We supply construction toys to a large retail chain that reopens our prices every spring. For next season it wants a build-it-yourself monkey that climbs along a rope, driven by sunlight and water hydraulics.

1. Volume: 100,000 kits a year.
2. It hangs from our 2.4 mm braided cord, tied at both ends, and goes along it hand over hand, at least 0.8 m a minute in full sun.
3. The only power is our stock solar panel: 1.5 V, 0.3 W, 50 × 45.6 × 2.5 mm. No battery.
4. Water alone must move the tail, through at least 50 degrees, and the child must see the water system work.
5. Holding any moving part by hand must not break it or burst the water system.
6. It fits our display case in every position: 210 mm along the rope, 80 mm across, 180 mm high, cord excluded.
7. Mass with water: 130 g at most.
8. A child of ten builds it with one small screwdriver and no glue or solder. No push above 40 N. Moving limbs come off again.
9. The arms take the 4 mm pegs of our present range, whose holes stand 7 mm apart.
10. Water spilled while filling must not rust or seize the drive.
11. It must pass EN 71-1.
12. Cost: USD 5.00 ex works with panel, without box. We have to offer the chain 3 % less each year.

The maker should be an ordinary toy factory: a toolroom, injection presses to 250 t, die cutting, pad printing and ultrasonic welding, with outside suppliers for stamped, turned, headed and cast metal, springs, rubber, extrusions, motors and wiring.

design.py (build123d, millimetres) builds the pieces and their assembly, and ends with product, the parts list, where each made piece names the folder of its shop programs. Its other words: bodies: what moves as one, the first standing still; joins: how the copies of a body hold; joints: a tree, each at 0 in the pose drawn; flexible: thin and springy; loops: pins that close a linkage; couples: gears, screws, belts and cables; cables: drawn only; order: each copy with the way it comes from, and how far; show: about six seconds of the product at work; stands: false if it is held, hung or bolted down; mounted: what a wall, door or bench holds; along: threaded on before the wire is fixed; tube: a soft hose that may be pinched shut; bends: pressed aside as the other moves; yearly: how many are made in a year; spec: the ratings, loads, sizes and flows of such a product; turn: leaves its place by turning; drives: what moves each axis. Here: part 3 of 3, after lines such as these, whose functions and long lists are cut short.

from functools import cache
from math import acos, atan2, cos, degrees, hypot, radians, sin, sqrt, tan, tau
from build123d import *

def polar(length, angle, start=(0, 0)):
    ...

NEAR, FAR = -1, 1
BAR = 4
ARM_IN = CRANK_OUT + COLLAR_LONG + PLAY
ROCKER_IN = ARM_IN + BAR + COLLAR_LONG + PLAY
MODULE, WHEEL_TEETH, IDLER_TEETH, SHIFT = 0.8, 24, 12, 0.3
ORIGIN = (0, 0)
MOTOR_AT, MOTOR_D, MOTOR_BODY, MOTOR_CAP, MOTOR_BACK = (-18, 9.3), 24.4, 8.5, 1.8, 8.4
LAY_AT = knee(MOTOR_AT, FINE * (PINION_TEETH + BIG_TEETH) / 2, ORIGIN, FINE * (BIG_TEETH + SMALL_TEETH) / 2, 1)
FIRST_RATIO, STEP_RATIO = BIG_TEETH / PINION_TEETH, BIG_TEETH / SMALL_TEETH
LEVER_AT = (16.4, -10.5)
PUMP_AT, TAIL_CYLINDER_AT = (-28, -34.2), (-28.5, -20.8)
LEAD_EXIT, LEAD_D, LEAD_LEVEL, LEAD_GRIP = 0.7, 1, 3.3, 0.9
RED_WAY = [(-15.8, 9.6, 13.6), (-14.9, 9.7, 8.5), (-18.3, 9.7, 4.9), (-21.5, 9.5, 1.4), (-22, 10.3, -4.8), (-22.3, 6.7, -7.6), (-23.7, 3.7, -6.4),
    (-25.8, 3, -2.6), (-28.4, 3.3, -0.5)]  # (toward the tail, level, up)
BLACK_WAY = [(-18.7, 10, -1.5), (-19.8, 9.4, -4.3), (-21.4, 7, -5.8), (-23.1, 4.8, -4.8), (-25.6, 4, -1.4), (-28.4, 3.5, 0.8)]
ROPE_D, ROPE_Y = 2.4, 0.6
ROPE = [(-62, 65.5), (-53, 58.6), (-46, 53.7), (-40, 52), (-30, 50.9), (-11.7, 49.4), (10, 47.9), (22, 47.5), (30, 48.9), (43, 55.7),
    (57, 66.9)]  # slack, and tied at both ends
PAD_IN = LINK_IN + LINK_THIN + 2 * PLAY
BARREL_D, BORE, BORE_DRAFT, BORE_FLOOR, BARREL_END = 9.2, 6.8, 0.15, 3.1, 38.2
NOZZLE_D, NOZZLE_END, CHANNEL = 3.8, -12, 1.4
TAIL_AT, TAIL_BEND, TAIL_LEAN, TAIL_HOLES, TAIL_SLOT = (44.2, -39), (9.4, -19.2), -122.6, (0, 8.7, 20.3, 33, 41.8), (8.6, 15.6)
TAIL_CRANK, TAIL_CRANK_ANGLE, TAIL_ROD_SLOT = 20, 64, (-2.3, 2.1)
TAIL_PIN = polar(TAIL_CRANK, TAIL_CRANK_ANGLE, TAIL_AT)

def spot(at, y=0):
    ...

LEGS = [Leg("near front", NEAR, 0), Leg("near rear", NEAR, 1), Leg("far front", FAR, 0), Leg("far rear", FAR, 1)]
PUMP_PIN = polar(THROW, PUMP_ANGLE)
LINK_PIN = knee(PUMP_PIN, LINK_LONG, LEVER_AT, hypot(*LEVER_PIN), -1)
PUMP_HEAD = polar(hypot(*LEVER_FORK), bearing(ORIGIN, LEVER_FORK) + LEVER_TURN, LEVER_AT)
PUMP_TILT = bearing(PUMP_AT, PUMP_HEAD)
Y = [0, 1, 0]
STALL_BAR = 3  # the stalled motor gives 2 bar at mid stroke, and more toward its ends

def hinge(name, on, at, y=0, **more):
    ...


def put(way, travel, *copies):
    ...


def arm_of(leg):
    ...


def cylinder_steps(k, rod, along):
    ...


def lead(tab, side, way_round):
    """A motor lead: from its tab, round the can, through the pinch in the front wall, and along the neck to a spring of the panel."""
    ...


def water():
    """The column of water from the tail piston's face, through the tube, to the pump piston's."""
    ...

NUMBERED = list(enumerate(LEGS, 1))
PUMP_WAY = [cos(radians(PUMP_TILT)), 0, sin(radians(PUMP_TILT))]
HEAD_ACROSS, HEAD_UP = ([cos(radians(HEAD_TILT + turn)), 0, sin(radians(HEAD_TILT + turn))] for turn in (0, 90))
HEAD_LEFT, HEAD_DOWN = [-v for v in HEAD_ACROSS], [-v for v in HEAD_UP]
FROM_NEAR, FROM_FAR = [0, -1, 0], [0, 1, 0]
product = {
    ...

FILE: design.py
    "joins": [
        ["Pinion-1", "Motor shaft-1", "press"],
        *[[gear, "Output shaft-1", "press"] for gear in ("Output gear-1", "Middle gear-1", "Middle gear-2")],
        *[[copy, "Near shell-1", "press"] for copy in ("Lay shaft-1", "Neck-1")],
        *[[f"Axle pin-{k}", "Near shell-1" if leg.side == NEAR else "Far shell-1", "press"] for k, leg in NUMBERED],
        *[[f"Link pin-{k}", f"Crank gear-{k}", "press"] for k, leg in NUMBERED],
        *[[f"Link pin-{k + 4}", arm_of(leg), "press"] for k, leg in NUMBERED],
        *[[f"Long pin-{k}", seat, "press"] for k, seat in enumerate(("Near shell-1", "Near bracket-1", "Far shell-1", "Far bracket-1"), 1)],
        *[[f"Hook-{k}", arm_of(leg), "press"] for k, leg in NUMBERED],
        ["Collar half-2", "Collar half-1", "snap"],
        ["Collar half-4", "Collar half-3", "snap"],
        ["Seal-1", "Pump rod-1", "snap"],
        ["Seal-2", "Tail rod-1", "snap"],
        ["Barrel-2", "Neck-1", "press"],  # a T in a slot, shut in by the shells' tabs
        ["Tube-1", "Barrel-2", "press"],
        *[[f"Idler-{k}", "Near shell-1" if leg.side == NEAR else "Far shell-1", "snap"] for k, leg in NUMBERED],
        *[[arm_of(leg), f"Link pin-{k}", "snap"] for k, leg in NUMBERED],
        *[[f"Crank gear-{k}", f"Axle pin-{k}", "snap"] for k, _ in NUMBERED],
        *[[f"Rocker-{k}", f"Long pin-{k}", "snap"] for k, _ in NUMBERED],
        # The pins that close the loops, at the rockers' elbows and the levers' side arms, snap in the same way.
        *[[f"Pump link-{k}", f"Middle gear-{k}", "snap"] for k in (1, 2)],
        *[[f"{name} lever-1", f"{name} shell-1", "snap"] for name in ("Near", "Far")],
        *[[f"Stud pin-{k}", f"Pump link-{k}", "press"] for k in (1, 2)],
        *[["Pump rod-1", f"{name} lever-1", "snap"] for name in ("Near", "Far")],
        *[[f"Sponge-{k}", "Tray-1", "glue"] for k in (1, 2)],  # self-adhesive
        *[[copy, "Panel-1", "glue"] for copy in ("Cell-1", "Conductors-1")],  # cast into the panel's epoxy, as bought
        *[[f"Panel spring-{k}", "Conductors-1", "solder"] for k in (1, 2)],
        *[[f"{name} bracket-1", f"{name} shell-1", how] for name in ("Near", "Far") for how in ("press", "snap")],
        ["Tail hanger-1", "Near bracket-1", "press"],
        ["Hexagon pin-1", "Tail-1", "press"],
        ["Hexagon pin-1", "Tail crank-1", "snap"],
        ["Neck-1", "Tray-1", "snap"],
        *[[f"{hand} frame-1", "Tray-1", how] for hand in ("Left", "Right") for how in ("press", "snap")],
        *[[f"{hand} {piece}-1", "Tray-1", "press"] for hand in ("Left", "Right") for piece in ("cheek", "muzzle")],
        *[[f"Eye post-{k}", "Tray-1", "press"] for k in (1, 2)],
        *[[f"{hand} jaw-1", other, "press"] for k, hand in ((1, "Left"), (2, "Right")) for other in (f"{hand} cheek-1", f"Eye post-{k}")],
        *[[f"Eye ring-{k}", f"{other}-{k}", "press"] for k in (1, 2) for other in ("Eye dome", "Eye post")],
        *[[f"Ring terminal-{k}", f"Panel spring-{k}", "clamp"] for k in (1, 2)],
    ],
    "joints": [
        # Gears turn all round, and so do the crank pins in arms and links. The linkages, not stops, end the other ranges:
        # the pistons turn back 0.9 mm or more short of floor and collar.
        hinge("output", "frame", ORIGIN),
        hinge("last step", "frame", LAY_AT, -7),
        hinge("middle step", "frame", ORIGIN, -5),
        hinge("first step", "frame", LAY_AT, -3),
        hinge("motor", "frame", MOTOR_AT),
        *[hinge(f"{leg.name} idler", "frame", leg.idler_at, leg.side * 14) for leg in LEGS],
        *[hinge(f"{leg.name} crank", "frame", leg.crank_at, leg.side * 15) for leg in LEGS],
        *[hinge(f"{leg.name} arm", f"{leg.name} crank", leg.pin, leg.side * (ARM_IN + BAR / 2)) for leg in LEGS],
        *[hinge(f"{leg.name} rocker", "frame", leg.pivot, leg.side * (ROCKER_IN + BAR / 2), range=leg.swing) for leg in LEGS],
        *[hinge(f"{name} link", "output", PUMP_PIN, side * 19) for name, side in (("near", NEAR), ("far", FAR))],
        hinge("levers", "frame", LEVER_AT, range=[-40.5, 1]),
        hinge("pump piston", "levers", PUMP_HEAD, range=[-1, 33.5]),
        {"name": "pump stroke", "type": "slide", "on": "pump piston", "moves": "pump barrel", "at": spot(PUMP_HEAD), "axis": [-v for v in PUMP_WAY], "range": [-0.5, 18.6]},
        {"name": "tail piston", "type": "slide", "on": "frame", "moves": "tail piston", "at": spot(TAIL_CYLINDER_AT), "axis": [1, 0, 0], "range": [-18.6, 0.5]},
        hinge("tail", "frame", TAIL_AT, -4, range=[-55.5, 1.5]),
    ],

    "loops": [
        *[{"between": [f"{leg.name} arm", f"{leg.name} rocker"], "at": spot(leg.elbow, leg.side * (ROCKER_IN + BAR / 2)), "axis": Y} for leg in LEGS],
        *[{"between": [f"{name} link", "levers"], "at": spot(LINK_PIN, side * (PAD_IN + 2)), "axis": Y} for name, side in (("near", NEAR), ("far", FAR))],
        {"between": ["frame", "pump barrel"], "at": spot(PUMP_AT), "axis": Y},
        {"between": ["tail piston", "tail"], "at": spot(TAIL_PIN), "axis": Y, "type": "slot", "along": [0, 0, 1]},
    ],
    "couples": [
        {"follows": "last step", "drive": "output", "ratio": -STEP_RATIO, "between": ["Green gear-2", "Output gear-1"]},
        {"follows": "middle step", "drive": "last step", "ratio": -STEP_RATIO, "between": ["Green gear-1", "Green gear-2"]},
        {"follows": "first step", "drive": "middle step", "ratio": -STEP_RATIO, "between": ["Red gear-1", "Green gear-1"]},
        {"follows": "motor", "drive": "first step", "ratio": -FIRST_RATIO, "between": ["Pinion-1", "Red gear-1"]},
        *[{"follows": f"{leg.name} idler", "drive": "output", "ratio": -WHEEL_TEETH / IDLER_TEETH,
            "between": [f"Idler-{k}", f"Middle gear-{1 + (leg.side == FAR)}"]} for k, leg in NUMBERED],
        *[{"follows": f"{leg.name} crank", "drive": f"{leg.name} idler", "ratio": -IDLER_TEETH / WHEEL_TEETH,
            "between": [f"Crank gear-{k}", f"Idler-{k}"]} for k, leg in NUMBERED],
        {"follows": "tail piston", "drive": "pump stroke", "ratio": -1, "cable": True},
    ],
    # The motor (3.8 mN m/A, 4.5 ohm) gives 0.35 mN m at 2500 rpm, and 0.76 mN m stalled on the panel's 0.22 A; the gears are 130 : 1 at 70 %.
    "drives": [{"joint": "output", "by": ["Motor-1", "Motor shaft-1"], "rated": 0.032, "peak": 0.069, "speed": 115}],
    "bends": [["Tube-1", "Barrel-1"]],  # the tube is pushed on this nozzle too, and follows its 7 degrees of swing
    # Supply: the panel, 1.5 V and 0.2 A in full sun. The red lead takes its plus spring to one tab of the motor, the black lead
    # the other tab to its minus spring. There is no switch, driver or sensor: shade stops the robot. A stall makes 0.2 W of heat.
    "cables": [
        {"d": LEAD_D, "finish": "red plastic", "through": lead(0, -1, RED_WAY)},
        {"d": LEAD_D, "finish": "black plastic", "through": lead(180, 1, BLACK_WAY)},
        {"d": CHANNEL - 0.6, "finish": "clear", "through": water()},
        {"d": ROPE_D, "finish": "#4c4c4c fabric", "through": [["frame", spot(at, ROPE_Y)] for at in ROPE]},
    ],
    "order": [
        # The water circuit is filled and bled under water as a loose module, with the pump drawn out and the tail piston home; its pistons then slide as one.
        {"group": "pump", "steps": cylinder_steps(1, "Pump rod-1", PUMP_WAY)},
        {"group": "tail cylinder", "steps": cylinder_steps(2, "Tail rod-1", [1, 0, 0])},
        {"group": "hydraulics", "steps": [
            {"put": ["@tail cylinder"]},
            put([-1, 0, 0], 10, "Tube-1"),
            put(PUMP_WAY, 10, "@pump"),
            put(FROM_NEAR, 12, "Neck-1"),
        ]},
        {"put": ["Near shell-1"]},
        # The factory presses the output gear and the pinion on: each comes as one piece with its shaft.
        {"group": "output shaft", "steps": [{"put": ["Output shaft-1"]}, put(FROM_NEAR, 14, "Output gear-1")]},
        put(FROM_FAR, 25, "@output shaft"),
        put(FROM_FAR, 20, "Lay shaft-1"),
        put(FROM_FAR, 30, "Green gear-2"),
        put(FROM_FAR, 30, "Green gear-1"),
        put(FROM_FAR, 30, "Red gear-1"),
        {"group": "motor", "steps": [{"put": ["Motor-1", "Motor shaft-1"]}, put(FROM_NEAR, 8, "Pinion-1")]},
        put(FROM_FAR, 25, "@motor"),
        put(FROM_FAR, 35, "@hydraulics"),
        put(FROM_FAR, 35, "Far shell-1"),
        put(FROM_FAR, 25, "Screw-1", "Screw-2"),
        *[step for way, k, lever in ((FROM_NEAR, 1, "Near lever-1"), (FROM_FAR, 2, "Far lever-1")) for step in (
            put(way, 12, f"Idler-{2 * k - 1}", f"Idler-{2 * k}"),
            put(way, 12, f"Middle gear-{k}"),
            {"group": f"link {k}", "steps": [{"put": [f"Pump link-{k}"]}, put([-v for v in way], 9, f"Stud pin-{k}")]},
            put(way, 12, f"@link {k}"),
            put(way, 20, lever),  # the pump hangs down on its pegs meanwhile, and its T-head is then swung up into the forks
        )],
        {"group": "hanger", "steps": [{"put": ["Near bracket-1"]}, put(FROM_FAR, 8, "Tail hanger-1")]},
        put(FROM_NEAR, 25, "@hanger"),
        put(FROM_FAR, 20, "Tail-1"),
        {**put(FROM_FAR, 20, "Tail crank-1"), "turn": {"at": spot(TAIL_PIN), "axis": Y, "angle": TAIL_CRANK_ANGLE - 180}},
        put(FROM_NEAR, 18, "Hexagon pin-1"),
        put(FROM_FAR, 12, "Far bracket-1"),
        *[step for k, leg in NUMBERED for way in [[0, leg.side, 0]] for step in (
            put(way, 10, f"Axle pin-{k}"),  # its slit upright, so that the weight bears on the legs' stiff way
            put(way, 12, f"Crank gear-{k}"),  # its pin hole over the shell's timing mark: near and far stand half a turn apart
            put(way, 10, f"Link pin-{k}", f"Long pin-{k}"),
            {"group": f"{leg.name} arm", "steps": [{"put": [arm_of(leg)]}, put([0, -leg.side, 0], 8, f"Hook-{k}"), put(way, 8, f"Link pin-{k + 4}")]},
            put(way, 35, f"@{leg.name} arm"),
            put(way, 10, f"Rocker-{k}"),
        )],
        {"group": "panel", "steps": [{"put": ["Panel-1", "Cell-1", "Conductors-1"]}, put(HEAD_DOWN, 5, "Panel spring-1", "Panel spring-2")]},
        {"group": "head", "steps": [
            {"put": ["Tray-1"]},
            put(HEAD_UP, 12, "Sponge-1", "Sponge-2"),
            put(HEAD_UP, 18, "@panel"),
            put(HEAD_UP, 12, "Left frame-1", "Right frame-1"),
            put(HEAD_LEFT, 10, "Left cheek-1"),
            put(HEAD_ACROSS, 10, "Right cheek-1"),
            put(HEAD_DOWN, 10, "Eye post-1", "Eye post-2"),
            put(HEAD_DOWN, 10, "Left jaw-1", "Right jaw-1"),
            put(HEAD_DOWN, 22, "Left muzzle-1"),
            put(HEAD_DOWN, 22, "Right muzzle-1"),
            put(FROM_NEAR, 10, "Eye ring-1", "Eye ring-2"),
            put(FROM_NEAR, 14, "Eye dome-1", "Eye dome-2"),
        ]},
        put(HEAD_UP, 40, "@head"),
        put(FROM_NEAR, 6, "Ring terminal-1", "Ring terminal-2"),
    ],
    "show": [{"move": {"output": -720}, "seconds": 6.3, "steady": True}],
    "stands": False,
    # The centre of mass lies under the front crank, so the rope hangs slack: rising 12 degrees or more each way, it stays in a rear hook all the time.
    "mounted": ["Hook-1", "Hook-2"],  # they hang on the rope, in turn with the far pair
    "spec": {
        "grams": 116,
        "volts": 1.5,
        "watts": 0.3,
        "work": [{"drive": "output", "by": "motor", "out": "pump stroke", "travel": 18, "newtons": 1.6, "rated": 32}],
        "loads": [{"in": f"Barrel-{k}", "bar": STALL_BAR} for k in (1, 2)],
        "flows": [{"of": "water", "bar": STALL_BAR, "in": spot(polar(BORE_FLOOR - 1, PUMP_TILT, PUMP_AT)),
            "out": spot(polar(BORE_FLOOR - 1, 0, TAIL_CYLINDER_AT)), "bore": 1.2}],
    },
}
